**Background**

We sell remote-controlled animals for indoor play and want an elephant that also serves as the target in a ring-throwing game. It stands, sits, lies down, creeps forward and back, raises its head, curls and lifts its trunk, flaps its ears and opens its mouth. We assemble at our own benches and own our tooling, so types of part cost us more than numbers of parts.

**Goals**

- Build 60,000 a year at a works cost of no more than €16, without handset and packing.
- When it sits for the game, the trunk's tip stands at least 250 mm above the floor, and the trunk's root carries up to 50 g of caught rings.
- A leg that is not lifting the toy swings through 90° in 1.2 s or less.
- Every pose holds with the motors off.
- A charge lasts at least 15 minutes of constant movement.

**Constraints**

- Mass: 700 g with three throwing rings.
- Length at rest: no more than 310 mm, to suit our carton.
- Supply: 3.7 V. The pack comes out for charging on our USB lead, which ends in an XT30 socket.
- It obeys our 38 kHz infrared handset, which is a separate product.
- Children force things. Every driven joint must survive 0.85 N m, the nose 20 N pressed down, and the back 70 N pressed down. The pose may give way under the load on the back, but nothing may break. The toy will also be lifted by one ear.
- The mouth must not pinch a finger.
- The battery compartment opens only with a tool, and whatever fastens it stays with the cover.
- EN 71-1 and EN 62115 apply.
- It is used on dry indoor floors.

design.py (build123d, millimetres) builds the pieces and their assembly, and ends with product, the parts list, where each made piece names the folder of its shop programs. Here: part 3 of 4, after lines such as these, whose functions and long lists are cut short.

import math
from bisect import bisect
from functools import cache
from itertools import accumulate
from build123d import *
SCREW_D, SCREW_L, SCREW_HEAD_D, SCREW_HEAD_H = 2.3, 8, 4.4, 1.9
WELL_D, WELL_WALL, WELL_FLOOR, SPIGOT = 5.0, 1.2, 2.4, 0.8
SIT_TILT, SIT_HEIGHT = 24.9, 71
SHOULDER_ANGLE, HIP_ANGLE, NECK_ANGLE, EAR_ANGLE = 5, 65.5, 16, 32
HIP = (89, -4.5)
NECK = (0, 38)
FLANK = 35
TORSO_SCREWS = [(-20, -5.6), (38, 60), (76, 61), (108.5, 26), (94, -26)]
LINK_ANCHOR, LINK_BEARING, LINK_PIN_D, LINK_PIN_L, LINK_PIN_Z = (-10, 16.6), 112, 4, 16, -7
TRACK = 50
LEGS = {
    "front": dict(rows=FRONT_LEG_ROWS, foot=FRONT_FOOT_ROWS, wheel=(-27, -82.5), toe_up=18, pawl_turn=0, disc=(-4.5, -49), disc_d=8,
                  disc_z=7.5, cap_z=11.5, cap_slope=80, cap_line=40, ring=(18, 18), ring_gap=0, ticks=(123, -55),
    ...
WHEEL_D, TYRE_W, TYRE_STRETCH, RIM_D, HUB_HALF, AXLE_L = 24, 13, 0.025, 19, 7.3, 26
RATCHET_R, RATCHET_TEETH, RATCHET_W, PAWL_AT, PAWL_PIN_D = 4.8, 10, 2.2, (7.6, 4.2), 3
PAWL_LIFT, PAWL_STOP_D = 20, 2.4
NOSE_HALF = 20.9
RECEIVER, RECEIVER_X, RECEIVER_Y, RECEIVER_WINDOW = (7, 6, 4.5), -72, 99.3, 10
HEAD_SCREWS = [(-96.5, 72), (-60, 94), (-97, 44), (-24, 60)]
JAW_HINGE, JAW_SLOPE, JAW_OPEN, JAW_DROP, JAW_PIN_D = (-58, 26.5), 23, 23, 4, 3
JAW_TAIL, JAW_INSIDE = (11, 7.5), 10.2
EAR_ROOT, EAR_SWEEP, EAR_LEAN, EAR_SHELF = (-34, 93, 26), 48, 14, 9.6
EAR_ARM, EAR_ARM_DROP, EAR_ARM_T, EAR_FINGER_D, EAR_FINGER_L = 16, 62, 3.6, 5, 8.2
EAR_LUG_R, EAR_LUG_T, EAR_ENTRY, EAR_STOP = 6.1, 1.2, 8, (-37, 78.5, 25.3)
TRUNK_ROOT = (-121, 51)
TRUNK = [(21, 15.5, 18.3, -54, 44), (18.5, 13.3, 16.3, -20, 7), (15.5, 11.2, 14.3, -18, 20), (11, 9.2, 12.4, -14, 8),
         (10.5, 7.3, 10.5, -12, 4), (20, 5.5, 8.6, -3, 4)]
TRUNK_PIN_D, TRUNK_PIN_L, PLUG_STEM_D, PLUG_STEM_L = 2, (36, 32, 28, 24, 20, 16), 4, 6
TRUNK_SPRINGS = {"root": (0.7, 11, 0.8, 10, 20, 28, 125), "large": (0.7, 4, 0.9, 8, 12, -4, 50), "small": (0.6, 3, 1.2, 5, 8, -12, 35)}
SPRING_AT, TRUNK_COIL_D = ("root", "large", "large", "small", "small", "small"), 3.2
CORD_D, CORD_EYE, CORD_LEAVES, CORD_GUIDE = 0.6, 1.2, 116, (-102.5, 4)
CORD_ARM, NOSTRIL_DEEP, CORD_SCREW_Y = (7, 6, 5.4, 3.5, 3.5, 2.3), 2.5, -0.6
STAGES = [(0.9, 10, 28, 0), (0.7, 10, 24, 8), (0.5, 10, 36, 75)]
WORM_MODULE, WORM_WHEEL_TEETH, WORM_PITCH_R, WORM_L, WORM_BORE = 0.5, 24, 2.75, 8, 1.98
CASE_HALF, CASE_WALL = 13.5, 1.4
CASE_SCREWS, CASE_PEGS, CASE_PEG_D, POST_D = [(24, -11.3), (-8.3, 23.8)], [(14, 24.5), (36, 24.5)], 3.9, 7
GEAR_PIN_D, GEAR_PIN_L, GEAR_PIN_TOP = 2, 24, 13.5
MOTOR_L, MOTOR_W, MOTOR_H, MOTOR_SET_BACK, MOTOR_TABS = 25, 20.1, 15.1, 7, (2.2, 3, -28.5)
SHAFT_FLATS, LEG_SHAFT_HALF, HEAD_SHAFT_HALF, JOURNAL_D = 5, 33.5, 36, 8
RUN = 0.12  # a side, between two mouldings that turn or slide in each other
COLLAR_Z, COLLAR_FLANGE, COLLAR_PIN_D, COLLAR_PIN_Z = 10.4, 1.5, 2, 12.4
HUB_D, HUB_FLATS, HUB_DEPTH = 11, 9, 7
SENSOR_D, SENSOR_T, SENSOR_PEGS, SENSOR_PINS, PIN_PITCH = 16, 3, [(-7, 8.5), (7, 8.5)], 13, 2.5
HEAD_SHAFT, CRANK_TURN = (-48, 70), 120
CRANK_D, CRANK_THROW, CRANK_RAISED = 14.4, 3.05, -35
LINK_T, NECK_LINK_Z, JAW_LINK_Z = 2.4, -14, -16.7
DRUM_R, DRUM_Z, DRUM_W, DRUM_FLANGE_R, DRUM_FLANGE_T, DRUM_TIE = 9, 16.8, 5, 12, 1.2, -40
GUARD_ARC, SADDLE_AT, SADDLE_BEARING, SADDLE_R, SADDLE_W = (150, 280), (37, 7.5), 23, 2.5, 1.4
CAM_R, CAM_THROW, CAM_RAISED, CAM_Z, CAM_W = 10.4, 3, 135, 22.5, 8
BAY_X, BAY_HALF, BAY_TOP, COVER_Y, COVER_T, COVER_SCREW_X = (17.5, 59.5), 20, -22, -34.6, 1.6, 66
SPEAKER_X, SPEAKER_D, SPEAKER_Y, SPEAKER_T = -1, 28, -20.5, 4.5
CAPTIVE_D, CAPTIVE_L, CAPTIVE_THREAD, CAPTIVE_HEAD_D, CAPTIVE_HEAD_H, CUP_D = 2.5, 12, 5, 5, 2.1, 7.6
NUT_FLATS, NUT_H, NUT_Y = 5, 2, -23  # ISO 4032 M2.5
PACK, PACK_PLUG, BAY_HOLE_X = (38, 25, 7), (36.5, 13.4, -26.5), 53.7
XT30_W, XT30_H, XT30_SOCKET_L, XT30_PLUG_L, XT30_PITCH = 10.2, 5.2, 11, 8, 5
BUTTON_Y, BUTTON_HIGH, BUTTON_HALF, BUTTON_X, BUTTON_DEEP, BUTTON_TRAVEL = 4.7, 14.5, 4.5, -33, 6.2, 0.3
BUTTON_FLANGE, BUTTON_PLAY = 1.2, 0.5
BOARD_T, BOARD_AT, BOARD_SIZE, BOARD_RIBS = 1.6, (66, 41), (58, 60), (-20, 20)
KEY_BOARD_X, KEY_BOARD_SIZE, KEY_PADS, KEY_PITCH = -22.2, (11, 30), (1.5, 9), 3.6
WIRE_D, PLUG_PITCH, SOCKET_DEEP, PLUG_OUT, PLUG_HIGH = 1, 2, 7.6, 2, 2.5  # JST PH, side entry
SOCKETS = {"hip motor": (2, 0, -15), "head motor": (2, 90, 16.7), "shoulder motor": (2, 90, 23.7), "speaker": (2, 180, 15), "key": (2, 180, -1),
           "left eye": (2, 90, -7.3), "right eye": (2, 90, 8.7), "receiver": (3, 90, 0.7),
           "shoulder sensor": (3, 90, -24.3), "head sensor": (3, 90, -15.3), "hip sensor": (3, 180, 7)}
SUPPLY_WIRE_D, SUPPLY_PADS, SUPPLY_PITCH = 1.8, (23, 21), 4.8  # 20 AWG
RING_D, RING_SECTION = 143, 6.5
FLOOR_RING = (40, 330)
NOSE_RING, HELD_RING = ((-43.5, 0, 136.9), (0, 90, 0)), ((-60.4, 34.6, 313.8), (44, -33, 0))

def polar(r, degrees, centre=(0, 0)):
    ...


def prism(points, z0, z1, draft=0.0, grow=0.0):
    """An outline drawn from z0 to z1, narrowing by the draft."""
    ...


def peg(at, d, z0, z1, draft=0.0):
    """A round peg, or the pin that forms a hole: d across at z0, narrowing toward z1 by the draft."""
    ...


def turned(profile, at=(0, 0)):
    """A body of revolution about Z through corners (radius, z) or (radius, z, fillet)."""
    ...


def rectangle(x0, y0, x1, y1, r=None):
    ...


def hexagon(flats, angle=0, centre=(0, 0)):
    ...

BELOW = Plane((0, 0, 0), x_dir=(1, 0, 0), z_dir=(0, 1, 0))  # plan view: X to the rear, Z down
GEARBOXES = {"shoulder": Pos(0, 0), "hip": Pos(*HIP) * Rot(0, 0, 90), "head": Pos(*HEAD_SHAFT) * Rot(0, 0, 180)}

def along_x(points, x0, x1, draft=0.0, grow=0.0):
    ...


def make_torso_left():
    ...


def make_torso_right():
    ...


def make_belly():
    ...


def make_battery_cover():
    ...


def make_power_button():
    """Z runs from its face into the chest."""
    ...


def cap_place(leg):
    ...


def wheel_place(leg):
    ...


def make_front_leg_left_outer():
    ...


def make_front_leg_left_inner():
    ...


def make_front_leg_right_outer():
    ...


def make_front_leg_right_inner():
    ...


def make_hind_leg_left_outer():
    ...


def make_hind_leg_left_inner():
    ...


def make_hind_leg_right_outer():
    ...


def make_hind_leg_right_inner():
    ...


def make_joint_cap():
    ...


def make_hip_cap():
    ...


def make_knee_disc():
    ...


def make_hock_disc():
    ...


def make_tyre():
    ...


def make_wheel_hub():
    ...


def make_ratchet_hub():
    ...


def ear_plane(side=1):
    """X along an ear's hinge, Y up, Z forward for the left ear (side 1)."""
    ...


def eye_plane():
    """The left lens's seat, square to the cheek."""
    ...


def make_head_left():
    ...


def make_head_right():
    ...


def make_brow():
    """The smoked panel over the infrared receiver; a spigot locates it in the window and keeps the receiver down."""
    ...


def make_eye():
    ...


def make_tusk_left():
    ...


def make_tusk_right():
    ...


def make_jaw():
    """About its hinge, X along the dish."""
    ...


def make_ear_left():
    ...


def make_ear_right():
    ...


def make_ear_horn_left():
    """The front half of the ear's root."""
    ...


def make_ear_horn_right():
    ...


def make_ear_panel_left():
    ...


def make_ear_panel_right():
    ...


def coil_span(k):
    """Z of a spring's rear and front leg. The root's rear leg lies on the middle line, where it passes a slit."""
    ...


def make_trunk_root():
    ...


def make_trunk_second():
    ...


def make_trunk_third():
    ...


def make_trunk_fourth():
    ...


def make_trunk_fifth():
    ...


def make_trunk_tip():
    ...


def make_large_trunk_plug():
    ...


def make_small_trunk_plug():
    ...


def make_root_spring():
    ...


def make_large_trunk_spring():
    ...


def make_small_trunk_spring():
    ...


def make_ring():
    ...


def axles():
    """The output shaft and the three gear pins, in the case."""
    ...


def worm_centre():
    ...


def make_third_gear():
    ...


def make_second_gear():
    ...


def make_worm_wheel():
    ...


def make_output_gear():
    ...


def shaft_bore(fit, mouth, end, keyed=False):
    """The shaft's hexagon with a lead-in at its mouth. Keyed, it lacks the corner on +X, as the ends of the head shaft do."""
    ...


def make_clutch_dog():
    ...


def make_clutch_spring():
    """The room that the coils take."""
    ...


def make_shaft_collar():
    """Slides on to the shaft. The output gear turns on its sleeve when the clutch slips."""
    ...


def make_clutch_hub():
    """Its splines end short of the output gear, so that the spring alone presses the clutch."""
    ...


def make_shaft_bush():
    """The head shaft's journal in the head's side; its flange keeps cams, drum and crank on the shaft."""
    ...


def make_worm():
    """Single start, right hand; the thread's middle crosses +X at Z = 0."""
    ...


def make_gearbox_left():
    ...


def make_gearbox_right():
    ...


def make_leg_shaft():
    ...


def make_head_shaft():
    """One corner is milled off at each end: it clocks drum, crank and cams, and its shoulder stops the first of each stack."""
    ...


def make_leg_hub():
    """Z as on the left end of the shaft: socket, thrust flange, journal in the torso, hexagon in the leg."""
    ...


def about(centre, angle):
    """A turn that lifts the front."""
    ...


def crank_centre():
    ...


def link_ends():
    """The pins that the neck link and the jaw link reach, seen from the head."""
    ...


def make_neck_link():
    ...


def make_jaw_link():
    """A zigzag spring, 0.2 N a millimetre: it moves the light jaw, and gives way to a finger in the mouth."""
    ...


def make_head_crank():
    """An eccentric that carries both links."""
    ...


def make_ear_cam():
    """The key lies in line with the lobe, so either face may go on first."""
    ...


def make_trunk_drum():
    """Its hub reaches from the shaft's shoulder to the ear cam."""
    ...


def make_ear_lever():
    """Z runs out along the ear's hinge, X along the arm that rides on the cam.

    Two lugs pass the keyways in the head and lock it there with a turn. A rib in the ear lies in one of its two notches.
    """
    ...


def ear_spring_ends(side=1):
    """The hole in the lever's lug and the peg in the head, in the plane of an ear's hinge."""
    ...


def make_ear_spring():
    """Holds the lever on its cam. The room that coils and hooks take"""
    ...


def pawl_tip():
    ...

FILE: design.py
def make_pawl():
    """Hangs on its pin and lies on the ratchet by its weight."""
    x, y = pawl_tip()
    with BuildPart() as pawl:
        with BuildSketch():
            Circle(PAWL_PIN_D / 2 + 1.1)
            Polygon((0, -2), (0, PAWL_PIN_D / 2 + 1), (x + 4.5, y + 3.6), (x + 3, y + 3.6), (x, y + 2.2), (x, y),
                    (x + 0.4, y + 0.05), (x + 3, y + 0.8), align=None)
            Circle(PAWL_PIN_D / 2 + RUN, mode=Mode.SUBTRACT)
        extrude(amount=RATCHET_W - 0.3)
    return pawl.part


# Boards

def socket_place(name):
    _, edge, along = SOCKETS[name]
    return Rot(0, 0, edge) * Pos(along, BOARD_SIZE[edge != 90] / 2, BOARD_T)


def board_corners(long, wide, notches):
    """A board with notches for the torso's ribs, 2 wide and 2 deep, in two edges."""
    edge = [(-long / 2, -wide / 2), *((x + dx, dy - wide / 2) for x in notches for dx, dy in ((-1, 0), (-1, 1.5), (-0.5, 2), (0.5, 2), (1, 1.5), (1, 0))),
            (long / 2, -wide / 2)]
    return edge + [(x, -y) for x, y in edge[::-1]]


def bare_board(size, notches):
    with BuildPart() as board:
        with BuildSketch():
            Polygon(*board_corners(*size, notches), align=None)
        extrude(amount=BOARD_T)
    return board.part


def make_main_board():
    return bare_board(BOARD_SIZE, BOARD_RIBS)


def make_key_board():
    return bare_board(KEY_BOARD_SIZE, [0])


# Bought parts

def make_screw():
    r, head = SCREW_D / 2, SCREW_HEAD_D / 2
    with BuildPart() as screw:
        add(turned([(0, -SCREW_L), (0.25, -SCREW_L), (r, 0.8 * SCREW_D - SCREW_L), (r, 0), (head, 0), (head, 1.1), (1.45, SCREW_HEAD_H), (0, SCREW_HEAD_H)]))
        add([prism(rectangle(-a, -b, a, b), SCREW_HEAD_H, 0.8) for a, b in ((1.1, 0.25), (0.25, 1.1))], mode=Mode.SUBTRACT)
    return screw.part


def make_cover_screw():
    """Captive: only its end is threaded."""
    r, head, waist, neck = CAPTIVE_D / 2, CAPTIVE_HEAD_D / 2, 0.9, CAPTIVE_THREAD - CAPTIVE_L
    with BuildPart() as screw:
        add(turned([(0, -CAPTIVE_L), (waist, -CAPTIVE_L), (r, 0.35 - CAPTIVE_L), (r, neck), (waist, neck), (waist, 0), (head, 0), (head, 1.3),
                    (1.6, CAPTIVE_HEAD_H), (0, CAPTIVE_HEAD_H)]))
        add([prism(rectangle(-a, -b, a, b), CAPTIVE_HEAD_H, 0.8) for a, b in ((1.3, 0.3), (0.3, 1.3))], mode=Mode.SUBTRACT)
    return screw.part


def make_cover_nut():
    r = NUT_FLATS / 2
    with BuildPart() as nut:
        add(prism(hexagon(NUT_FLATS), 0, NUT_H))
        add(turned([(0, 0), (r - 0.1, 0), (r + 0.5, 0.35), (r + 0.5, NUT_H - 0.35), (r - 0.1, NUT_H), (0, NUT_H)]), mode=Mode.INTERSECT)
        Hole(CAPTIVE_D / 2, NUT_H)
    return nut.part


def dowel(d, long):
    r, lead = d / 2, d / 10
    with BuildPart() as pin:
        add(turned([(0, 0), (r - lead, 0), (r, lead), (r, long - lead), (r - lead, long), (0, long)]))
    return pin.part


def make_collar_pin():
    return dowel(COLLAR_PIN_D, JOURNAL_D)


def make_link_pin():
    return dowel(LINK_PIN_D, LINK_PIN_L)


def make_gear_pin():
    return dowel(GEAR_PIN_D, GEAR_PIN_L)


def make_trunk_pin(k=0):
    """The knurls on its ends, 2.1 over their tips, are drawn plain"""
    return dowel(TRUNK_PIN_D, TRUNK_PIN_L[k])


def make_wheel_axle():
    return dowel(GEAR_PIN_D, AXLE_L)


def make_motor():
    """Size 130: the shaft stands on +Z of the front face."""
    with BuildPart() as motor:
        with BuildSketch():
            Circle(MOTOR_W / 2)
            Rectangle(MOTOR_W, MOTOR_H, mode=Mode.INTERSECT)
        extrude(amount=-MOTOR_L)
        add([peg((0, 0), 6.15, 0, 1.7), peg((0, 0), 10, -MOTOR_L, -MOTOR_L - 2)])
        x, y, z = MOTOR_TABS
        add([prism(rectangle(s * x - 0.8, y - 0.3, s * x + 0.8, y), -MOTOR_L - 2, z - 0.8) for s in (1, -1)])
        add(peg((0, 0), 2.1, 2, -MOTOR_L), mode=Mode.SUBTRACT)
    return motor.part


def make_motor_shaft():
    with BuildPart() as shaft:
        add(peg((0, 0), 2, 0.1 - MOTOR_L, 9.5))
    return shaft.part


def make_angle_sensor():
    with BuildPart() as sensor:
        add(prism(rectangle(-9, -SENSOR_D / 2, 9, 11, 3), 0, SENSOR_T))
        add([*(peg(at, 1.5, 0, -1.3) for at in SENSOR_PEGS),
             *(prism(rectangle(x - 0.4, 11, x + 0.4, SENSOR_PINS), 1.3, 1.7) for x in (-PIN_PITCH, 0, PIN_PITCH))])
        Hole(4.55, 5)
    return sensor.part


def make_sensor_rotor():
    with BuildPart() as rotor:
        add(peg((0, 0), 9, 0.1, SENSOR_T))
        add(shaft_bore(0.06, SENSOR_T, 0), mode=Mode.SUBTRACT)
    return rotor.part


def make_pack():
    with BuildPart() as pack:
        Box(*PACK)
        fillet(pack.edges().filter_by(Axis.X), 2)
    return pack.part


def xt30_nose():
    y, z = XT30_W / 2 - 0.7, XT30_H / 2 - 0.7
    return along_x([(-y, -z), (y - 1.2, -z), (y, 1.2 - z), (y, z - 1.2), (y - 1.2, z), (-y, z)], 0, 6)


def make_pack_socket():
    with BuildPart() as socket:
        Box(XT30_SOCKET_L, XT30_W, XT30_H, align=(Align.MIN, Align.CENTER, Align.CENTER))
        add(xt30_nose(), mode=Mode.SUBTRACT)
    return socket.part


def make_pack_plug():
    with BuildPart() as plug:
        Box(XT30_PLUG_L, XT30_W, XT30_H, align=(Align.MAX, Align.CENTER, Align.CENTER))
        add(xt30_nose())
    return plug.part


def connector(poles, plug):
    """JST PH. Y points out of the mouth, and the socket stands on Z = 0."""
    half = PLUG_PITCH * poles / 2
    with BuildPart() as nose:
        add([prism(rectangle(-half - 0.2, -5, half + 0.2, 0), 0.7, 4.2), prism(rectangle(-0.5, -5, 0.5, 0), 4.2, 4.8)])
    with BuildPart() as part:
        if plug:
            add([nose.part, prism(rectangle(-half - 0.9, 0, half + 0.9, PLUG_OUT), 0.3, 4.8)])
        else:
            add(prism(rectangle(-half - 0.95, -SOCKET_DEEP, half + 0.95, 0), 0, 4.8))
            add(nose.part, mode=Mode.SUBTRACT)
    return part.part


def make_socket_two_pole():
    return connector(2, False)


def make_plug_two_pole():
    return connector(2, True)


def make_socket_three_pole():
    return connector(3, False)


def make_plug_three_pole():
    return connector(3, True)


def make_speaker():
    r = SPEAKER_D / 2
    with BuildPart() as speaker:
        add(turned([(0, 1.2), (r - 2, 0.5), (r - 1.5, 0), (r, 0), (r, 2.2), (8, 3), (7, SPEAKER_T), (0, SPEAKER_T)]))
        add([prism(rectangle(x - 1, -12, x + 1, -9), 2, 3.6) for x in (-2, 2)])
    return speaker.part


def make_key_switch():
    with BuildPart() as switch:
        Box(6, 6, 3.5, align=(Align.CENTER, Align.CENTER, Align.MIN))
        add(peg((0, 0), 3.6, 2.2, 4), mode=Mode.SUBTRACT)
    return switch.part


def make_key_plunger():
    with BuildPart() as plunger:
        add(peg((0, 0), 3.5, 2.2 + BUTTON_TRAVEL, KEY_BOARD_X - BUTTON_X - BUTTON_DEEP))
    return plunger.part


def make_eye_led():
    with BuildPart() as led:
        add(turned([(0, 0), (1.9, 0), (1.9, 1), (1.5, 1), (1.5, 5.16, 1.35), (0, 5.16)]))
        add(prism(rectangle(-1.5, -0.25, 1.5, 0.25), 0, -4))
    return led.part


def make_receiver():
    with BuildPart() as receiver:
        Box(*RECEIVER, align=(Align.CENTER, Align.CENTER, Align.MAX))
        add([prism(rectangle(x - 0.25, -0.2, x + 0.25, 0.2), -RECEIVER[2], -7) for x in (-PIN_PITCH, 0, PIN_PITCH)])
    return receiver.part


# Where the links stand

def facing(side):
    return Pos() if side > 0 else OVER


BODY = Pos(0, 0, SIT_HEIGHT) * Rot(0, SIT_TILT, 0) * Plane.XZ.location
HEAD = BODY * about(NECK, NECK_ANGLE)
OVER = Rot(180, 0, 0)
SIDES = (1, -1)
PAIRS = {"front": BODY * Rot(0, 0, -SHOULDER_ANGLE), "hind": BODY * Pos(*HIP) * Rot(0, 0, -HIP_ANGLE)}
FEET = [(leg, side, PAIRS[leg] * Pos(0, 0, side * TRACK)) for leg in LEGS for side in SIDES]
WHEELS = [place * wheel_place(leg) for leg, _, place in FEET]
CAPS = [place * Pos(0, 0, side * cap_place(leg).position.Z) * Rot(0, 0, LEGS[leg]["cap_slope"]) * facing(side) for leg, side, place in FEET]
CASES = [BODY * GEARBOXES["shoulder"], BODY * GEARBOXES["hip"], HEAD * GEARBOXES["head"]]
OUTPUT_ANGLES = [-SHOULDER_ANGLE, -HIP_ANGLE - 90, CAM_RAISED - 180]
SHAFTS = [case * Rot(0, 0, angle) for case, angle in zip(CASES, OUTPUT_ANGLES)]
MOTORS = [case * Pos(worm_centre()[0] - MOTOR_SET_BACK, worm_centre()[1]) * Rot(0, 90, 0) for case in CASES]
JAW = HEAD * Pos(*JAW_HINGE) * Rot(0, 0, -JAW_SLOPE)
EARS = [HEAD * ear_plane(side).location * Rot(-side * EAR_ANGLE, 0, 0) for side in SIDES]
SEGMENTS = list(accumulate(range(1, len(TRUNK)), lambda place, k: place * Pos(-TRUNK[k - 1][0], 0) * Rot(0, 0, -TRUNK[k][4]),
                           initial=HEAD * Pos(*TRUNK_ROOT) * Rot(0, 0, -TRUNK[0][4])))
UNDER = BODY * BELOW.location
KEY_BOARD = BODY * Pos(KEY_BOARD_X + BOARD_T, BUTTON_Y) * Plane.YZ.location * OVER
PLUGS = UNDER * Pos(*PACK_PLUG)
BOARD = UNDER * Pos(BOARD_AT[0], 0, BOARD_AT[1])


def gear_angles(angle):
    """How the three gears and the worm stand when the output gear stands at this angle."""
    angles = []
    for _, pinion, wheel, bearing in STAGES:
        angle = bearing + 180 + 180 / pinion - (angle - bearing) * wheel / pinion
        angles.append(angle)
    return [*angles, WORM_WHEEL_TEETH * (angle - 90) - 270]


def gear_places(k):
    return [case * Pos(*axles()[k + 1]) * Rot(0, 0, gear_angles(angle)[k]) for case, angle in zip(CASES, OUTPUT_ANGLES)]


def socket_places(poles):
    return [BOARD * socket_place(name) for name in SOCKETS if SOCKETS[name][0] == poles]


def link_place(end, z):
    x, y = crank_centre()
    return HEAD * Pos(x, y, z) * Rot(0, 0, math.degrees(math.atan2(end[1] - y, end[0] - x)))


def pin_place(k):
    return SEGMENTS[k] * Pos(0, 0, -TRUNK_PIN_L[k] / 2)


def coil_place(k):
    return SEGMENTS[k] * Pos(0, 0, sum(coil_span(k)) / 2) * Rot(0, 0, TRUNK[k][4] / 2)


def ear_spring_place(side):
    hook, anchor = ear_spring_ends(side)
    return HEAD * ear_plane(side).location * Plane(hook, z_dir=anchor - hook).location


def eye_place(side):
    seat = eye_plane()
    across = lambda v: Vector(v.X, v.Y, side * v.Z)
    return HEAD * Plane(across(seat.origin), x_dir=across(seat.x_dir), z_dir=across(seat.z_dir)).location


if __name__ == "__main__":
    screw, cap, hip_cap, tyre, hub = make_screw(), make_joint_cap(), make_hip_cap(), make_tyre(), make_wheel_hub()
    shaft_collar, clutch_hub, collar_pin, bush = make_shaft_collar(), make_clutch_hub(), make_collar_pin(), make_shaft_bush()
    gear_pin, axle, ratchet, pawl, leg_hub = make_gear_pin(), make_wheel_axle(), make_ratchet_hub(), make_pawl(), make_leg_hub()
    case_left, case_right, motor, motor_shaft, worm = make_gearbox_left(), make_gearbox_right(), make_motor(), make_motor_shaft(), make_worm()
    worm_wheel, second_gear, third_gear, output_gear = make_worm_wheel(), make_second_gear(), make_third_gear(), make_output_gear()
    dog, spring, sensor, rotor, leg_shaft = make_clutch_dog(), make_clutch_spring(), make_angle_sensor(), make_sensor_rotor(), make_leg_shaft()
    knee_disc, hock_disc, eye, led, cam, lever = make_knee_disc(), make_hock_disc(), make_eye(), make_eye_led(), make_ear_cam(), make_ear_lever()
    large_plug, small_plug, ring = make_large_trunk_plug(), make_small_trunk_plug(), make_ring()
    large_spring, small_spring, ear_spring = make_large_trunk_spring(), make_small_trunk_spring(), make_ear_spring()
    sockets = {2: make_socket_two_pole(), 3: make_socket_three_pole()}
    plugs = {2: make_plug_two_pole(), 3: make_plug_three_pole()}
    assembly = Compound(children=[
        BODY * make_torso_left(),  # Torso left-1
        BODY * make_torso_right(),  # Torso right-1
        *[BODY * Pos(*at, -WELL_FLOOR) * OVER * screw for at in TORSO_SCREWS],  # Torso screw
        BODY * make_belly(),  # Belly-1
        UNDER * Pos(0, 0, COVER_Y) * make_battery_cover(),  # Battery cover-1
        UNDER * Pos(COVER_SCREW_X, 0, COVER_Y + CAPTIVE_HEAD_H) * OVER * make_cover_screw(),  # Cover screw-1
        UNDER * Pos(COVER_SCREW_X, 0, NUT_Y) * make_cover_nut(),  # Cover nut-1

        UNDER * Pos(sum(BAY_X) / 2, PACK[1] / 2 + 0.4 - BAY_HALF, BAY_TOP - PACK[2] / 2 - 0.1) * make_pack(),  # Battery pack-1
        PLUGS * make_pack_socket(),  # Pack socket-1
        PLUGS * make_pack_plug(),  # Pack plug-1
        UNDER * Pos(SPEAKER_X, 0, SPEAKER_Y) * make_speaker(),  # Speaker-1
        BOARD * make_main_board(),  # Main board-1
        *[place * sockets[2] for place in socket_places(2)],  # Socket two pole
        *[place * plugs[2] for place in socket_places(2)],  # Plug two pole
        *[place * sockets[3] for place in socket_places(3)],  # Socket three pole
        *[place * plugs[3] for place in socket_places(3)],  # Plug three pole
        KEY_BOARD * make_key_board(),  # Key board-1
        KEY_BOARD * Pos(0, 0, BOARD_T) * make_key_switch(),  # Key switch-1
        KEY_BOARD * Pos(0, 0, BOARD_T) * make_key_plunger(),  # Key plunger-1
        BODY * Pos(BUTTON_X, BUTTON_Y) * Plane.YZ.location * make_power_button(),  # Power button-1
        *[case * case_left for case in CASES],  # Gearbox left
        *[case * case_right for case in CASES],  # Gearbox right
        *[case * Pos(*at, -WELL_FLOOR) * OVER * screw for case in CASES for at in CASE_SCREWS],  # Gearbox screw
        *[case * Pos(*at, GEAR_PIN_TOP - GEAR_PIN_L) * gear_pin for case in CASES for at in axles()[1:]],  # Gear pin
        *[place * motor for place in MOTORS],  # Motor
        *[place * motor_shaft for place in MOTORS],  # Motor shaft
        *[place * Pos(0, 0, MOTOR_SET_BACK) * Rot(0, 0, gear_angles(angle)[3]) * worm for place, angle in zip(MOTORS, OUTPUT_ANGLES)],  # Worm
        *[place * worm_wheel for place in gear_places(2)],  # Worm wheel
        *[place * second_gear for place in gear_places(1)],  # Second gear
        *[place * third_gear for place in gear_places(0)],  # Third gear
        *[shaft * output_gear for shaft in SHAFTS],  # Output gear
        *[shaft * dog for shaft in SHAFTS],  # Clutch dog
        *[shaft * Pos(0, 0, -COLLAR_Z) * spring for shaft in SHAFTS],  # Clutch spring
        *[shaft * Pos(0, 0, COLLAR_Z) * shaft_collar for shaft in SHAFTS],  # Shaft collar
        *[shaft * OVER * Pos(0, 0, COLLAR_Z) * clutch_hub for shaft in SHAFTS],  # Clutch hub
        *[shaft * Pos(0, JOURNAL_D / 2, side * COLLAR_PIN_Z) * Rot(90, 0, 0) * collar_pin for shaft in SHAFTS for side in SIDES],  # Collar pin
        *[case * Pos(0, 0, CASE_HALF) * sensor for case in CASES],  # Angle sensor
        *[shaft * Pos(0, 0, CASE_HALF) * rotor for shaft in SHAFTS],  # Sensor rotor
        *[shaft * leg_shaft for shaft in SHAFTS[:2]],  # Leg shaft
        *[shaft * facing(side) * leg_hub for shaft in SHAFTS[:2] for side in SIDES],  # Leg hub
        FEET[0][2] * make_front_leg_left_outer(),  # Front leg left outer-1
        FEET[0][2] * make_front_leg_left_inner(),  # Front leg left inner-1
        FEET[1][2] * make_front_leg_right_outer(),  # Front leg right outer-1
        FEET[1][2] * make_front_leg_right_inner(),  # Front leg right inner-1
        FEET[2][2] * make_hind_leg_left_outer(),  # Hind leg left outer-1
        FEET[2][2] * make_hind_leg_left_inner(),  # Hind leg left inner-1
        FEET[3][2] * make_hind_leg_right_outer(),  # Hind leg right outer-1
        FEET[3][2] * make_hind_leg_right_inner(),  # Hind leg right inner-1
        *[place * Pos(*at, -side * WELL_FLOOR) * facing(-side) * screw for leg, side, place in FEET for at in LEGS[leg]["screws"]],  # Leg screw
        *[PAIRS[leg] * facing(side) * Pos(0, 0, FLANK + 0.6 + HUB_DEPTH + WELL_FLOOR) * screw for leg, side, _ in FEET],  # Hub screw
        *[place * cap for place in CAPS[:2]],  # Joint cap
        *[place * hip_cap for place in CAPS[2:]],  # Hip cap
        *[place * Pos(*LEGS[leg]["disc"], side * LEGS[leg]["disc_z"]) * facing(side) * knee_disc for leg, side, place in FEET[:2]],  # Knee disc
        *[place * Pos(*LEGS[leg]["disc"], side * LEGS[leg]["disc_z"]) * facing(side) * hock_disc for leg, side, place in FEET[2:]],  # Hock disc
        *[wheel * tyre for wheel in WHEELS],  # Tyre
        *[wheel * hub for wheel in WHEELS],  # Wheel hub
        *[wheel * OVER * ratchet for wheel in WHEELS],  # Ratchet hub
        *[wheel * Pos(0, 0, -AXLE_L / 2) * axle for wheel in WHEELS],  # Wheel axle
        *[wheel * Pos(*PAWL_AT, -HUB_HALF - RATCHET_W - 0.1) * pawl for wheel in WHEELS],  # Pawl
        HEAD * make_head_left(),  # Head left-1
        HEAD * make_head_right(),  # Head right-1
        *[HEAD * Pos(*at, -WELL_FLOOR) * OVER * screw for at in HEAD_SCREWS],  # Head screw
        HEAD * make_brow(),  # Brow-1
        HEAD * BELOW.location * Pos(RECEIVER_X, 0, RECEIVER_Y) * make_receiver(),  # Receiver-1
        *[eye_place(side) * eye for side in SIDES],  # Eye
        *[eye_place(side) * Pos(0, 0, -4.4) * led for side in SIDES],  # Eye LED
        HEAD * Pos(0, 0, NOSE_HALF) * make_tusk_left(),  # Tusk left-1
        HEAD * Pos(0, 0, -NOSE_HALF) * make_tusk_right(),  # Tusk right-1
        JAW * make_jaw(),  # Jaw-1
        SHAFTS[2] * make_head_shaft(),  # Head shaft-1
        HEAD * Pos(*HEAD_SHAFT) * Rot(0, 0, CRANK_RAISED) * make_head_crank(),  # Head crank-1
        HEAD * Pos(*HEAD_SHAFT, DRUM_Z) * Rot(0, 0, DRUM_TIE) * make_trunk_drum(),  # Trunk drum-1
        *[SHAFTS[2] * Pos(0, 0, side * (CAM_Z + CAM_W / 2)) * cam for side in SIDES],  # Ear cam
        *[SHAFTS[2] * facing(side) * Pos(0, 0, CAM_Z + CAM_W) * bush for side in SIDES],  # Shaft bush
        link_place(link_ends()[0], NECK_LINK_Z) * make_neck_link(),  # Neck link-1
        link_place(link_ends()[1], JAW_LINK_Z) * make_jaw_link(),  # Jaw link-1
        BODY * Pos(*LINK_ANCHOR, LINK_PIN_Z) * OVER * make_link_pin(),  # Link pin-1
        *[ear * Plane((0, 0, 0), x_dir=(0, *polar(1, side * (90 + EAR_ARM_DROP))), z_dir=(1, 0, 0)).location * lever for ear, side in zip(EARS, SIDES)],  # Ear lever
        *[ear_spring_place(side) * ear_spring for side in SIDES],  # Ear spring
        EARS[0] * Rot(-EAR_LEAN, 0, 0) * make_ear_left(),  # Ear left-1
        EARS[1] * Rot(EAR_LEAN, 0, 0) * make_ear_right(),  # Ear right-1
        EARS[0] * Rot(-EAR_LEAN, 0, 0) * make_ear_horn_left(),  # Ear horn left-1
        EARS[1] * Rot(EAR_LEAN, 0, 0) * make_ear_horn_right(),  # Ear horn right-1
        EARS[0] * Rot(-EAR_LEAN, 0, 0) * make_ear_panel_left(),  # Ear panel left-1
        EARS[1] * Rot(EAR_LEAN, 0, 0) * make_ear_panel_right(),  # Ear panel right-1
        SEGMENTS[0] * make_trunk_root(),  # Trunk root-1
        SEGMENTS[1] * make_trunk_second(),  # Trunk second-1
        SEGMENTS[2] * make_trunk_third(),  # Trunk third-1
        SEGMENTS[3] * make_trunk_fourth(),  # Trunk fourth-1
        SEGMENTS[4] * make_trunk_fifth(),  # Trunk fifth-1
        SEGMENTS[5] * make_trunk_tip(),  # Trunk tip-1
        *[SEGMENTS[k] * facing(side) * Pos(0, 0, TRUNK[k][2]) * large_plug for k in range(3) for side in SIDES],  # Large trunk plug
        *[SEGMENTS[k] * facing(side) * Pos(0, 0, TRUNK[k][2]) * small_plug for k in range(3, 6) for side in SIDES],  # Small trunk plug
        pin_place(0) * make_trunk_pin(0),  # Root pin-1
        pin_place(1) * make_trunk_pin(1),  # Second pin-1
        pin_place(2) * make_trunk_pin(2),  # Third pin-1
        pin_place(3) * make_trunk_pin(3),  # Fourth pin-1
        pin_place(4) * make_trunk_pin(4),  # Fifth pin-1
        pin_place(5) * make_trunk_pin(5),  # Tip pin-1
        coil_place(0) * make_root_spring(),  # Root spring-1
        *[coil_place(k) * large_spring for k in (1, 2)],  # Large trunk spring
        *[coil_place(k) * small_spring for k in (3, 4, 5)],  # Small trunk spring
        SEGMENTS[5] * Pos(NOSTRIL_DEEP - TRUNK[5][0], CORD_SCREW_Y) * Rot(0, -90, 0) * screw,  # Cord screw-1
        Pos(*FLOOR_RING, RING_SECTION / 2) * ring,  # Ring-1
        Location(*NOSE_RING) * ring,  # Ring-2
        Location(*HELD_RING) * ring,  # Ring-3
    ])

    WHITE, DARK, BLUE, NATURAL = "#f2f1f6 plastic", "#34363b plastic", "#3f74d8 plastic", "#ece8dc plastic"
    MOTOR, SENSOR = "brushed DC motor, size 130, 3.7 V, 12000 rpm, stall 7 mN m at 2.6 A, with knurled shaft and 100 nF", "hollow-shaft rotary potentiometer 10 k, 5 mm hexagon bore"
    SWITCH, CONNECTOR, SCREW = "tactile switch 6 x 6, 12 V 50 mA", "XT30 battery connector, keyed, 15 A", {"bought": f"TAPPING {SCREW_D}x{SCREW_L}"}
    BOXES, POLES = ["shoulder", "hip", "head"], {2: "two", 3: "three"}
    CONNECTORS = [(f"Socket {word} pole-{k + 1}", f"Plug {word} pole-{k + 1}") for poles, word in POLES.items() for k in range(len(socket_places(poles)))]
    LEG_NAMES = [f"{leg.capitalize()} leg {side}" for leg in LEGS for side in ("left", "right")]
    SEGMENT_NAMES = [f"Trunk {name}" for name in ("root", "second", "third", "fourth", "fifth", "tip")]

    def made(material, finish, *names):
        return {name: {"folder": name.lower().replace(" ", "_"), "material": material, "finish": finish} for name in names}

    def copies(name, each, k):
        return [f"{name}-{each * k + i + 1}" for i in range(each)]

    def point(place, *at):
        return [round(v, 3) for v in (place * Pos(*at)).position] if at else [round(v, 3) for v in place.position]

    def way(place, *direction):
        return [round(v, 5) for v in (place * Pos(*direction)).position - place.position]

    def hinge(name, on, moves, place, axis=(0, 1, 0), **more):
        return {"name": name, "type": "hinge", "on": on, "moves": moves, "at": point(place), "axis": list(axis), **more}

    def put(names, direction=None, travel=40):
        return {"put": names if isinstance(names, list) else [names], **({"from": direction, "travel": travel} if direction else {})}

    LEFT, RIGHT, UP = [0, -1, 0], [0, 1, 0], [0, 0, 1]
    OUTWARD, UNDERSIDE = {1: LEFT, -1: RIGHT}, way(BODY, 0, -1, 0)

    def trunk_pin(k):
        return f"{SEGMENT_NAMES[k].split()[1].capitalize()} pin-1"

    def trunk_coil(k):
        return f"{SPRING_AT[k].capitalize()}{' trunk' * (k > 0)} spring-{SPRING_AT[:k + 1].count(SPRING_AT[k])}"

    def leg_end(k, rear):
        _, _, _, *legs, spread, _ = TRUNK_SPRINGS[SPRING_AT[k]]
        s, (z0, z1) = (1 if rear else -1), coil_span(k)
        return point(coil_place(k) * Rot(0, 0, s * spread / 2), s * legs[rear], -TRUNK_COIL_D / 2, s * (z0 - z1) / 2)

    def trunk_plugs(k):
        return copies("Large trunk plug", 2, k) if k < 3 else copies("Small trunk plug", 2, k - 3)

    def hubs(k):
        return [f"Wheel hub-{k + 1}", f"Ratchet hub-{k + 1}"]

    def disc(k):
        return f"Knee disc-{k + 1}" if k < 2 else f"Hock disc-{k - 1}"

    def cap_name(k):
        return f"Joint cap-{k + 1}" if k < 2 else f"Hip cap-{k - 1}"

    def shaft(k):
        return f"Leg shaft-{k + 1}" if k < 2 else "Head shaft-1"

    def output(k):
        return [shaft(k), *copies("Collar pin", 2, k),
                *(f"{name}-{k + 1}" for name in ("Shaft collar", "Clutch hub", "Output gear", "Clutch dog", "Clutch spring", "Sensor rotor"))]

    def leg(k):
        return [f"{LEG_NAMES[k]} outer-1", f"{LEG_NAMES[k]} inner-1", *copies("Leg screw", 3, k), disc(k), cap_name(k),
                *(f"{name}-{k + 1}" for name in ("Hub screw", "Wheel axle", "Leg hub"))]

    def gearbox_steps(k):
        n, pins, across = k + 1, copies("Collar pin", 2, k), way(SHAFTS[k], 0, 1, 0)
        ends = [put(f"Leg hub-{2 * k + 1}", LEFT), put(f"Leg hub-{2 * k + 2}", RIGHT)] if k < 2 else [
            put("Trunk drum-1", LEFT), put("Ear cam-1", LEFT), put("Neck link-1", RIGHT), put("Jaw link-1", RIGHT), put("Head crank-1", RIGHT),
            put("Ear cam-2", RIGHT), put("Shaft bush-1", LEFT), put("Shaft bush-2", RIGHT)]
        return [{"group": f"{BOXES[k]} clutch",
                 "steps": [put(shaft(k)), put(pins[0], across, 12), put(f"Shaft collar-{n}", RIGHT, 60), put(f"Output gear-{n}", RIGHT, 60),
                           put(f"Clutch dog-{n}", RIGHT, 60), put(f"Clutch spring-{n}", RIGHT, 60),
                           put(f"Clutch hub-{n}", RIGHT, 50), put(pins[1], across, 12)]},
                {"group": f"{BOXES[k]} motor", "steps": [put([f"Motor-{n}", f"Motor shaft-{n}"]), put(f"Worm-{n}", way(MOTORS[k], 0, 0, 1), 15)]},
                {"group": f"{BOXES[k]} gearbox", "steps": [
                    put(f"Gearbox left-{n}"), put(copies("Gear pin", 3, k), RIGHT), put(f"@{BOXES[k]} clutch", RIGHT, 60),
                    put(f"Third gear-{n}", RIGHT, 50), put(f"Worm wheel-{n}", RIGHT, 50),
                    put(f"Second gear-{n}", RIGHT, 50), put(f"@{BOXES[k]} motor", RIGHT, 50), put(f"Gearbox right-{n}", RIGHT, 50),
                    put(copies("Gearbox screw", 2, k), RIGHT, 45),
                    put([f"Angle sensor-{n}", f"Sensor rotor-{n}"], LEFT), *ends]}]

    def leg_steps(k):
        side, name = FEET[k][1], LEG_NAMES[k]
        first, second = (f"{name} {shell}-1" for shell in ("inner", "outer")[::side])
        return [{"group": f"wheel {k + 1}", "steps": [put(f"Tyre-{k + 1}"), put(hubs(k)[0], LEFT, 20), put(hubs(k)[1], RIGHT, 20)]},
                {"group": name, "steps": [put(first), put(f"Wheel axle-{k + 1}", LEFT), put(f"Pawl-{k + 1}", LEFT),
                                          put(f"@wheel {k + 1}", LEFT), put(second, LEFT),
                                          put(copies("Leg screw", 3, k), OUTWARD[-side], 30), put(disc(k), OUTWARD[side], 15)]}]

    def trunk_steps(k):
        """Each segment is threaded on the cord as it goes on."""
        left, right = trunk_plugs(k)
        return [{"group": f"trunk segment {k + 1}", "steps": [put(f"{SEGMENT_NAMES[k]}-1"), put(trunk_coil(k), way(SEGMENTS[k], 1, 0, 0), 25)]},
                {"group": f"trunk pin {k + 1}", "steps": [put(left), put(trunk_pin(k), RIGHT, 10)]},
                put(f"@trunk segment {k + 1}", way(SEGMENTS[k] * Rot(0, 0, TRUNK[k][4] / 2 if k else TRUNK[k][4]), -1, 0, 0), 30),
                put(f"@trunk pin {k + 1}", LEFT, 45), put(right, RIGHT, 15)]

    def head_steps(k):
        """The lever is locked in its bore with a turn, and the spring holds it there against its rest."""
        side, name = SIDES[k], ("left", "right")[k]
        lock = {"at": point(EARS[k]), "axis": way(EARS[k], -side, 0, 0), "angle": EAR_ENTRY}
        return [{"group": f"{name} eye", "steps": [put(f"Eye-{k + 1}"), put(f"Eye LED-{k + 1}", way(eye_place(side), 0, 0, -1), 10)]},
                {"group": f"{name} head half", "steps": [
                    put(f"Head {name}-1"), put(f"@{name} eye", way(eye_place(side), 0, 0, 1), 20),
                    {"put": [f"Ear lever-{k + 1}"], "turn": lock, "path": [way(EARS[k], -12, 0, 0), way(HEAD, 0, 0, -35 * side)]},
                    put(f"Ear spring-{k + 1}", OUTWARD[-side], 35)]},
                {"group": f"{name} ear", "steps": [put(f"Ear {name}-1"), put(f"Ear panel {name}-1", ear_way(k, 0, 1), 30)]}]

    def ear_way(k, out, forward):
        return way(EARS[k] * Rot(-SIDES[k] * EAR_LEAN, 0, 0), out, 0, SIDES[k] * forward)

    def ear_steps(k):
        """The ear is hooked into its lever's notch, and the horn closes the socket."""
        name = ("left", "right")[k]
        return [{"put": [f"@{name} ear"], "path": [ear_way(k, 0.1, -1.3), ear_way(k, 25, 0)]},
                {"put": [f"Ear horn {name}-1"], "path": [ear_way(k, 0, 0.5), ear_way(k, 25, 0), ear_way(k, 0, 20)]}]

    def loom(colours, *stops, d=WIRE_D):
        """Wires side by side. A stop is a body, its place, a point, a direction and the step from wire to wire."""
        def through(shift):
            return [[name, point(place, *(Vector(at) + Vector(step) * shift)), way(place, *Vector(direction).normalized())]
                    for name, place, at, direction, step in stops]

        return [{"d": d, "finish": f"{colour} plastic", "through": through(k - (len(colours) - 1) / 2)} for k, colour in enumerate(colours)]

    def crossed(wires):
        """Three wires, of which the last two change places at the far end."""
        _, second, third = (wire["through"] for wire in wires)
        second[-1], third[-1] = third[-1], second[-1]
        return wires

    def in_torso(at, direction, step=(0, 0, -1.3)):
        return "torso", BODY, at, direction, step

    def in_head(at, direction, step=(0, 0, -1.3)):
        return "head", HEAD, at, direction, step

    def from_plug(name, pole=0):
        return "torso", BOARD * socket_place(name), (pole * PLUG_PITCH, PLUG_OUT, PLUG_HIGH), (0, 1, 0), (PLUG_PITCH, 0, 0)

    def to_motor(k, hand=1):
        x, y, z = MOTOR_TABS
        return [("head" if k == 2 else "torso", MOTORS[k], (0, y + rise, z), (0, -1, 0), (hand * 2 * x, 0, 0)) for rise in (6, 0)]

    def to_sensor(k, hand=1):
        return "head" if k == 2 else "torso", CASES[k], (0, SENSOR_PINS, CASE_HALF + 1.5), (0, -1, 0), (hand * PIN_PITCH, 0, 0)

    def to_face(name, z):
        """The way from a plug through the neck and over the head's gearbox."""
        return [from_plug(name), in_torso((12, 53, 1.4 * z), (-1, 0.1, 0)), in_head((-14, 50, z), (-1, 0, 0)), in_head((-30, 62, z), (0, 1, 0)),
                in_head((-30, 73, z), (0, 1, 0)), in_head((-45, 87, z), (-1, 0, 0))]

    def to_eye(side):
        return [in_head((-62, 88, 14 * side), (-0.6, -0.1, side), (-1.1 * side, 0, -0.7)),
                in_head((-66.5, 78.5, 19.6 * side), (-0.2, -1, 0), (-1.6 * side, 0, 0)),
                ("head", eye_place(side), (0, 0, -8.4), (0, 0, 1), (-side * PIN_PITCH, 0, 0))]

    def cord():
        """From its knot round the drum, over the saddles, through the eyes above the hinges, to the screw in the nostril."""
        r, z, (guide_x, guide_y) = DRUM_R + CORD_D / 2, DRUM_Z + DRUM_W / 2, CORD_GUIDE
        wound = [("crank", HEAD, (*polar(r, a, HEAD_SHAFT), z), (*polar(1, a + 90), 0)) for a in range(DRUM_TIE, CORD_LEAVES - 40, 39)]
        saddle = CASES[2] * Pos(*SADDLE_AT) * Rot(0, 0, SADDLE_BEARING)
        led = [("head", HEAD, (*polar(r, CORD_LEAVES, HEAD_SHAFT), z), (*polar(1, CORD_LEAVES + 90), 0)), ("head", saddle, (0, 0, z), (1, 0, 0)),
               ("head", saddle, (5, 0, z - 2.5), (1, 0, -1)), ("head", HEAD, (guide_x + 5, TRUNK_ROOT[1] + guide_y + 0.8, 2.8), (-1, -0.3, -1)),
               ("head", HEAD, (guide_x, TRUNK_ROOT[1] + guide_y, 0.15), (-1, 0, 0))]
        eyes = [(name.lower(), SEGMENTS[k], (0, CORD_ARM[k], 0), (*polar(-1, TRUNK[k][4] / 2), 0)) for k, name in enumerate(SEGMENT_NAMES[:-1])]
        clamped = [("trunk tip", SEGMENTS[-1], (x, CORD_ARM[-1] + rise, 0), (-1, 0, 0)) for x, rise in ((0, 0.4), (NOSTRIL_DEEP - TRUNK[-1][0], 0))]
        return loom(["white"], *((*stop, (0, 0, 0)) for stop in (*wound, *led, *eyes, *clamped)), d=CORD_D)

    PAIR, TRIPLE, DOWNWARD = ["red", "black"], ["red", "yellow", "black"], (0, -1, 0)
    RING_TOP, RING_WAY, HAND_WAY = point(Location(*NOSE_RING), -RING_D / 2, 0, 0), [0.28, 0, 0.96], [-0.8, 0, 0.6]
    pack_y, pack_z = PACK_PLUG[2], -PACK_PLUG[1]
    CABLES = [
        *loom(PAIR, in_torso((BAY_X[0] + 4, pack_y, BAY_HALF - 0.4 - PACK[1]), (0, 0, -1), (-2.5, 0, 0)),
              ("torso", PLUGS, (-XT30_PLUG_L, 0, 0), (1, 0, 0), (0, XT30_PITCH, 0)), d=SUPPLY_WIRE_D),
        *loom(PAIR, ("torso", BOARD, (*SUPPLY_PADS, 0), (0, 0, -1), (0, SUPPLY_PITCH, 0)), in_torso((80, 18, -21), (-0.6, -1, 0), (0, 0, -4)),
              in_torso((58, -4, -18), (-0.8, -1, 0.2), (0, 0, -4)), in_torso((BAY_HOLE_X, BAY_TOP + 2, pack_z), DOWNWARD, (0, 0, -XT30_PITCH)),
              ("torso", PLUGS, (XT30_SOCKET_L, 0, 0), (-1, 0, 0), (0, XT30_PITCH, 0)), d=SUPPLY_WIRE_D),
        *loom(PAIR, from_plug("shoulder motor"), in_torso((18, 38, -12), (-1, 0, 0.8)), in_torso((5, 38, -1), (-1, 0, 0.3), (0, 0, -3)), *to_motor(0)),
        *loom(PAIR, from_plug("hip motor"), in_torso((50, 36, -39), DOWNWARD, (1.5, 0, 0)), in_torso((47, 14, -16), (0, -1, 1), (1, 0, -1)),
              in_torso((48, 0, -1), (0, -1, 0.3), (0, 0, -3)), *to_motor(1)),
        *loom(PAIR, from_plug("head motor"), in_torso((12, 43, -9), (-1, 0, 0.2)), in_head((-16, 42, -5), (-1, -0.2, 0.2)),
              in_head((-39, 33.5, 0), (-1, 0, 0), (0, 0, -3.5)), *to_motor(2)),
        *loom(TRIPLE, from_plug("shoulder sensor"), in_torso((15, 38, 16.5), (-1, -0.4, -0.1)),
              in_torso((0, 22, 15.3), DOWNWARD, (-2, 0, 0)), to_sensor(0, -1)),
        *loom(TRIPLE, from_plug("hip sensor"), in_torso((57, 36, 39), DOWNWARD, (-1.5, 0, 0)), in_torso((56, 8, 22), (0, -1, -0.6), (-1.5, 0, 0)),
              in_torso((68, -4.5, 15.3), (1, 0, 0), (0, -2, 0)), to_sensor(1, -1)),
        *loom(TRIPLE, from_plug("head sensor"), in_torso((12, 50, 14), (-1, 0, 0)), in_head((-15, 46, 14), (-1, 0, 0.1), (0, -0.9, -0.9)),
              in_head((-39, 48, 15.2), (-1, 0, 0), (0, -2, 0)), to_sensor(2)),
        *loom(PAIR, from_plug("speaker"), in_torso((50, 36, 39), DOWNWARD, (-1.5, 0, 0)), in_torso((38, 0, 29), (-0.7, -1, 0), (-1, 1, 0)),
              in_torso((10, -15, 26), (-1, -0.2, -0.2), (0, 0, 1.5)),
              in_torso((SPEAKER_X, SPEAKER_Y + 3.4, 17), (0, 0, -1), (-3, 0, 0)), in_torso((SPEAKER_X, SPEAKER_Y + 3.3, 12), (0, 0, -1), (-4, 0, 0))),
        *loom(PAIR, from_plug("key"), in_torso((62, 49, 37), (-1, 0.6, 0), (0, 0, -1.5)), in_torso((38, 52, 22), (-1, 0, -0.7), (0, 0, -1.5)),
              in_torso((12, 43, 11), (-1, -0.3, -0.1)), in_torso((-9, 35, 9), (-1, -0.3, 0)), in_torso((-17.5, 22, 9), DOWNWARD),
              in_torso((-16.7, 10.2, 9), DOWNWARD, (0, 0, -KEY_PITCH)),
              in_torso((KEY_BOARD_X + BOARD_T, BUTTON_Y + KEY_PADS[0], KEY_PADS[1]), (-1, 0, 0), (0, 0, -KEY_PITCH))),
        *(wire for name, side in zip(("left", "right"), SIDES) for wire in loom(PAIR, *to_face(f"{name} eye", 3.3 * side), *to_eye(side))),
        *crossed(loom(TRIPLE, *to_face("receiver", 0), in_head((-64, 86.5, 0), (-1, 0, 0)),
                      in_head((RECEIVER_X, RECEIVER_Y - 7, 0), (0, 1, 0), (-PIN_PITCH, 0, 0)))),
        *cord()]
    product = {
        "name": "Remote-controlled robot elephant",
        "yearly": 60000,
        "pieces": {
            **made("ABS", WHITE, "Torso left", "Torso right", "Belly", "Battery cover", "Head left", "Head right", "Jaw", "Ear left",
                   "Ear right", "Ear horn left", "Ear horn right", "Joint cap", "Hip cap",
                   *(f"{name} {shell}" for name in LEG_NAMES for shell in ("outer", "inner")), *SEGMENT_NAMES),
            **made("ABS", DARK, "Ear panel left", "Ear panel right", "Power button"),
            **made("ABS", BLUE, "Knee disc", "Hock disc"),
            **made("ABS", "black plastic", "Gearbox left", "Gearbox right"),
            **made("PC", DARK, "Brow"),
            **made("PC", "#123a78 plastic", "Eye"),
            **made("TPE", WHITE, "Tusk left", "Tusk right"),
            **made("TPE", "black rubber", "Tyre"),
            **made("PP", "#85858f plastic", "Ring"),
            **made("acetal (POM)", WHITE, "Wheel hub", "Ratchet hub", "Pawl", "Worm wheel", "Third gear", "Clutch dog", "Clutch hub", "Shaft collar",
                   "Shaft bush", "Leg hub", "Ear lever", "Jaw link", "Trunk drum", "Large trunk plug", "Small trunk plug"),
            **made("PA6-GF30", "black plastic", "Neck link"),
            **made("PA6", NATURAL, "Worm", "Second gear", "Output gear", "Head crank", "Ear cam"),
            **made("free-cutting steel 11SMnPb30", "zinc steel", "Leg shaft", "Head shaft"),
            **made("spring steel", "steel", "Clutch spring", "Ear spring", "Root spring", "Large trunk spring", "Small trunk spring"),
            **made("FR4", "green plastic", "Main board", "Key board"),
            **{f"{name} screw": SCREW for name in ("Torso", "Cord", "Gearbox", "Leg", "Hub", "Head")},
            "Cover screw": {"bought": f"captive pan head screw M{CAPTIVE_D} x {CAPTIVE_L}", "material": "steel", "finish": "zinc steel", "grams": 0.6,
                            "threads": [{"male": True, "d": CAPTIVE_D, "pitch": 0.45, "from": [0, 0, CAPTIVE_THREAD - CAPTIVE_L], "to": [0, 0, -CAPTIVE_L]}]},
            "Cover nut": {"bought": f"ISO4032 M{CAPTIVE_D}"},
            "Link pin": {"bought": f"ISO2338 {LINK_PIN_D}x{LINK_PIN_L}"},
            **{trunk_pin(k)[:-2]: {"bought": f"steel axle {TRUNK_PIN_D} x {long}, knurled at both ends", "material": "steel", "finish": "zinc steel",
                                   "grams": round(0.025 * long, 2)} for k, long in enumerate(TRUNK_PIN_L)},
            "Gear pin": {"bought": f"ISO2338 {GEAR_PIN_D}x{GEAR_PIN_L}"},
            "Collar pin": {"bought": f"ISO2338 {COLLAR_PIN_D}x{JOURNAL_D}"},
            "Wheel axle": {"bought": f"ISO2338 {GEAR_PIN_D}x{AXLE_L}"},
            "Eye LED": {"bought": "LED 3"},
            "Motor": {"bought": MOTOR, "material": "steel", "finish": "zinc steel", "grams": 16},
            "Motor shaft": {"bought": MOTOR, "material": "steel", "finish": "steel", "grams": 0.8},
            "Angle sensor": {"bought": SENSOR, "material": "PA6", "finish": "black plastic", "grams": 1},
            "Sensor rotor": {"bought": SENSOR, "material": "PA6", "finish": WHITE, "grams": 0.2},
            "Key switch": {"bought": SWITCH, "material": "PA6", "finish": "black plastic", "grams": 0.2},
            "Key plunger": {"bought": SWITCH, "material": "PA6", "finish": "black plastic", "grams": 0.05},
            "Pack socket": {"bought": CONNECTOR, "material": "PA6", "finish": "#e8c020 plastic", "grams": 1},
            "Pack plug": {"bought": CONNECTOR, "material": "PA6", "finish": "#e8c020 plastic", "grams": 1},
            **{f"{part} {word} pole": {"bought": f"JST PH connector, {poles} poles, side entry, 2 A", "material": "PA6", "finish": NATURAL,
                                       "grams": 0.07 * poles} for poles, word in POLES.items() for part in ("Socket", "Plug")},
            "Battery pack": {"bought": "lithium-polymer pack 702535, 3.7 V 600 mAh 10 C, with protection board and thermistor",
                             "finish": "#2d5fb8 plastic", "grams": 16},
            "Speaker": {"bought": "speaker 28 mm, 8 ohm 0.5 W", "material": "steel", "finish": "black plastic", "grams": 6},
            "Receiver": {"bought": "infrared receiver module 38 kHz, 2.0 to 3.6 V 1 mA, leads OUT, GND, VS", "finish": "black plastic", "grams": 0.4}},
        "bodies": {
            "torso": ["Torso left-1"],
            "button": ["Power button-1", "Key plunger-1"],
            **{f"{name} legs": [*output(k), *leg(2 * k), *leg(2 * k + 1)] for k, name in enumerate(LEGS)},
            **{f"wheel {k + 1}": [f"Tyre-{k + 1}", *hubs(k)] for k in range(4)},
            **{f"pawl {n}": [f"Pawl-{n}"] for n in (1, 2, 3, 4)},
            **{f"{box} {name.lower()}": [f"{name}-{k + 1}"] for k, box in enumerate(BOXES) for name in ("Third gear", "Second gear", "Worm wheel")},
            **{f"{box} rotor": [f"Motor shaft-{k + 1}", f"Worm-{k + 1}"] for k, box in enumerate(BOXES)},
            "head": ["Head left-1", "Head right-1", *copies("Head screw", len(HEAD_SCREWS), 0), "Brow-1", "Receiver-1", "Eye-1",
                     "Eye-2", "Eye LED-1", "Eye LED-2", "Tusk left-1", "Tusk right-1", "Ear spring-1", "Ear spring-2",
                     "Gearbox left-3", "Gearbox right-3", *copies("Gearbox screw", 2, 2), *copies("Gear pin", 3, 2), "Motor-3", "Angle sensor-3"],
            "crank": [*output(2), "Head crank-1", "Trunk drum-1", "Ear cam-1", "Ear cam-2", "Shaft bush-1", "Shaft bush-2"],
            "neck link": ["Neck link-1"], "jaw link": ["Jaw link-1"], "jaw": ["Jaw-1"],
            **{f"{name} ear": [f"Ear {name}-1", f"Ear horn {name}-1", f"Ear panel {name}-1", f"Ear lever-{k + 1}"] for k, name in enumerate(("left", "right"))},
            **{name.lower(): [f"{name}-1", *trunk_plugs(k), trunk_pin(k), trunk_coil(k), *["Cord screw-1"] * (k == 5)] for k, name in enumerate(SEGMENT_NAMES)},
            "caught ring": ["Ring-2"], "held ring": ["Ring-3"]},
        "joins": [
            ["Speaker-1", "Belly-1", "glue"], ["Key switch-1", "Key board-1", "solder"], ["Brow-1", "Head left-1", "glue"],
            ["Cover nut-1", "Belly-1", "press"], ["Link pin-1", "Gearbox right-1", "press"],
            *([socket, "Main board-1", "solder"] for socket, _ in CONNECTORS),
            # The tusks' TPE takes no cement: they are primed and bonded with cyanoacrylate
            *([f"{part} {name}-1", f"{on} {name}-1", "glue"] for name in ("left", "right")
              for part, on in (("Tusk", "Head"), ("Ear panel", "Ear"), ("Ear horn", "Ear"))),
            ["Eye-1", "Head left-1", "glue"], ["Eye-2", "Head right-1", "glue"],
            *([f"Eye LED-{n}", f"Eye-{n}", "glue"] for n in (1, 2)),
            *([name, f"Gearbox left-{k + 1}", "press"] for k in range(3) for name in copies("Gear pin", 3, k)),
            *([f"Angle sensor-{n}", f"Gearbox left-{n}", "glue"] for n in (1, 2, 3)),
            *([f"Worm-{n}", f"Motor shaft-{n}", "press"] for n in (1, 2, 3)),  # the shaft's straight knurl, 2.1 over its tips, is drawn plain
            # The hexagon carries the torque; cross pins, the torso's sides and the head's sides keep these on their shafts
            *([f"Clutch hub-{k + 1}", shaft(k), "press"] for k in range(3)),
            *([name, shaft(k), "press"] for k in range(2) for name in copies("Leg hub", 2, k)),
            *([name, shaft(2), "press"] for name in ("Head crank-1", "Trunk drum-1", "Ear cam-1", "Ear cam-2", "Shaft bush-1", "Shaft bush-2")),
            *([name, f"{LEG_NAMES[k]} outer-1", how] for k in range(4) for name, how in ((cap_name(k), "snap"), (disc(k), "glue"))),
            *([name, f"Tyre-{k + 1}", "press"] for k in range(4) for name in hubs(k)),
            *([name, trunk_pin(k), "press"] for k in range(6) for name in trunk_plugs(k))],
        "joints": [
            hinge("shoulder", "torso", "front legs", PAIRS["front"], range=[-45 - SHOULDER_ANGLE, 90 - SHOULDER_ANGLE], after={"hip": -HIP_ANGLE}),
            hinge("hip", "torso", "hind legs", PAIRS["hind"], range=[-90 - HIP_ANGLE, 70 - HIP_ANGLE]),
            *(hinge(f"wheel {k + 1}", f"{FEET[k][0]} legs", f"wheel {k + 1}", WHEELS[k]) for k in range(4)),
            *(hinge(f"pawl {k + 1}", f"{FEET[k][0]} legs", f"pawl {k + 1}", WHEELS[k] * Pos(*PAWL_AT), range=[0, PAWL_LIFT]) for k in range(4)),
            hinge("neck", "torso", "head", BODY * Pos(*NECK), range=[-NECK_ANGLE, 0]),
            hinge("crank", "head", "crank", SHAFTS[2], range=[-CRANK_TURN, 0]),
            hinge("neck link", "crank", "neck link", HEAD * Pos(*crank_centre())),
            hinge("jaw link", "crank", "jaw link", HEAD * Pos(*crank_centre())),
            hinge("jaw", "head", "jaw", JAW, range=[-JAW_OPEN, 0]),
            *(hinge(f"{name} ear", "head", f"{name} ear", EARS[k], way(EARS[k], -SIDES[k], 0, 0), range=[-EAR_ANGLE, 0])
              for k, name in enumerate(("left", "right"))),
            *(hinge(name.lower(), SEGMENT_NAMES[k - 1].lower() if k else "head", name.lower(), SEGMENTS[k], range=[TRUNK[k][3] - TRUNK[k][4], 0])
              for k, name in enumerate(SEGMENT_NAMES)),
            *(hinge(f"{box} {name}", "torso" if k < 2 else "head", f"{box} {name}", gear_places(i)[k]) for k, box in enumerate(BOXES)
              for i, name in enumerate(("third gear", "second gear", "worm wheel"))),
            *(hinge(f"{box} rotor", "torso" if k < 2 else "head", f"{box} rotor", MOTORS[k], way(MOTORS[k], 0, 0, 1)) for k, box in enumerate(BOXES)),
            {"name": "button", "type": "slide", "on": "torso", "moves": "button", "at": point(BODY, BUTTON_X, BUTTON_Y, 0),
             "axis": way(BODY, 1, 0, 0), "range": [-BUTTON_PLAY, BUTTON_TRAVEL]},
            {"name": "caught ring", "type": "turn-slide", "on": "torso", "moves": "caught ring", "at": RING_TOP, "axis": RING_WAY,
             "about": [0, 1, 0], "range": {"slide": [0, 150], "turn": [0, 90]},
             "after": {"caught ring.turn": 90, "held ring": 200}, "loose": True},
            {"name": "held ring", "type": "slide", "on": "torso", "moves": "held ring", "at": point(Location(*HELD_RING)), "axis": HAND_WAY,
             "range": [0, 200], "loose": True, "holds_by": "hand"}],
        "stops": [{"joint": "button", "at": BUTTON_TRAVEL, "between": ["Key plunger-1", "Key switch-1"]},
                  {"joint": "button", "at": -BUTTON_PLAY, "between": ["Power button-1", "Torso left-1"]},
                  *({"joint": f"pawl {k + 1}", "at": PAWL_LIFT, "between": [f"Pawl-{k + 1}", f"{LEG_NAMES[k]} {shell}-1"]}
                    for k, shell in enumerate(("inner", "outer") * 2))],
        "loops": [{"between": ["neck link", "torso"], "at": point(BODY, *LINK_ANCHOR, NECK_LINK_Z), "axis": [0, 1, 0]},
                  {"between": ["jaw link", "jaw"], "at": point(JAW, *JAW_TAIL, JAW_LINK_Z), "axis": [0, 1, 0]}],
        "couples": [
            *({"follows": f"{box} {name.lower()}", "drive": f"{box} {before.lower()}" if i else ("shoulder", "hip", "crank")[k],
               "ratio": -STAGES[i][2] / STAGES[i][1], "between": [f"{name}-{k + 1}", f"{before}-{k + 1}"]}
              for k, box in enumerate(BOXES)
              for i, (name, before) in enumerate((("Third gear", "Output gear"), ("Second gear", "Third gear"), ("Worm wheel", "Second gear")))),
            *({"follows": f"{box} rotor", "drive": f"{box} worm wheel", "ratio": -WORM_WHEEL_TEETH, "between": [f"Worm-{k + 1}", f"Worm wheel-{k + 1}"]}
              for k, box in enumerate(BOXES)),
            # One cord lifts all six hinges against their springs with 3 to 8 N. Springs and cord arms are matched,
            # so that each hinge stays within 8 degrees of its even share; the shares are taken as even
            *({"follows": name.lower(), "drive": "crank", "ratio": (TRUNK[k][4] - TRUNK[k][3]) / CRANK_TURN, "cable": True}
              for k, name in enumerate(SEGMENT_NAMES))],

        "springs": [*({"copy": trunk_coil(k), "from": [name.lower(), leg_end(k, 0)], "to": [SEGMENT_NAMES[k - 1].lower() if k else "head", leg_end(k, 1)]}
                      for k, name in enumerate(SEGMENT_NAMES)),
                    *({"copy": f"Ear spring-{k + 1}",
                       **{end: [on, point(HEAD * ear_plane(side).location, *at)] for end, on, at in zip(("from", "to"), (f"{name} ear", "head"), ear_spring_ends(side))}}
                      for k, (name, side) in enumerate(zip(("left", "right"), SIDES)))],
        # Ears follow by their springs, pawls by their weight
        "followers": [*({"joint": f"{name} ear", "between": [f"Ear lever-{k + 1}", f"Ear cam-{k + 1}"], "toward": -1}
                        for k, name in enumerate(("left", "right"))),
                      *({"joint": f"pawl {n}", "between": [f"Pawl-{n}", f"Ratchet hub-{n}"], "toward": -1} for n in (1, 2, 3, 4))],
        # Rising from the floor asks 0.43 N m and 1 A of the shoulders for about a second.
        # Forward it inches on the pawls of all four wheels; backward it crouches on the edges of its feet and shifts its weight.
        "drives": [{"joint": joint, "by": [f"Motor-{k + 1}", f"Motor shaft-{k + 1}"], "rated": 0.2, "peak": 0.65, "speed": 95}
                   for k, joint in enumerate(("shoulder", "hip", "crank"))],
        "tools": [{"on": "Trunk root-1", "at": point(SEGMENTS[0], -TRUNK[0][0] / 2, TRUNK[0][1], 0), "payload_kg": 0.05}],
        "balances": True,
        "beside": ["Ring-1"],
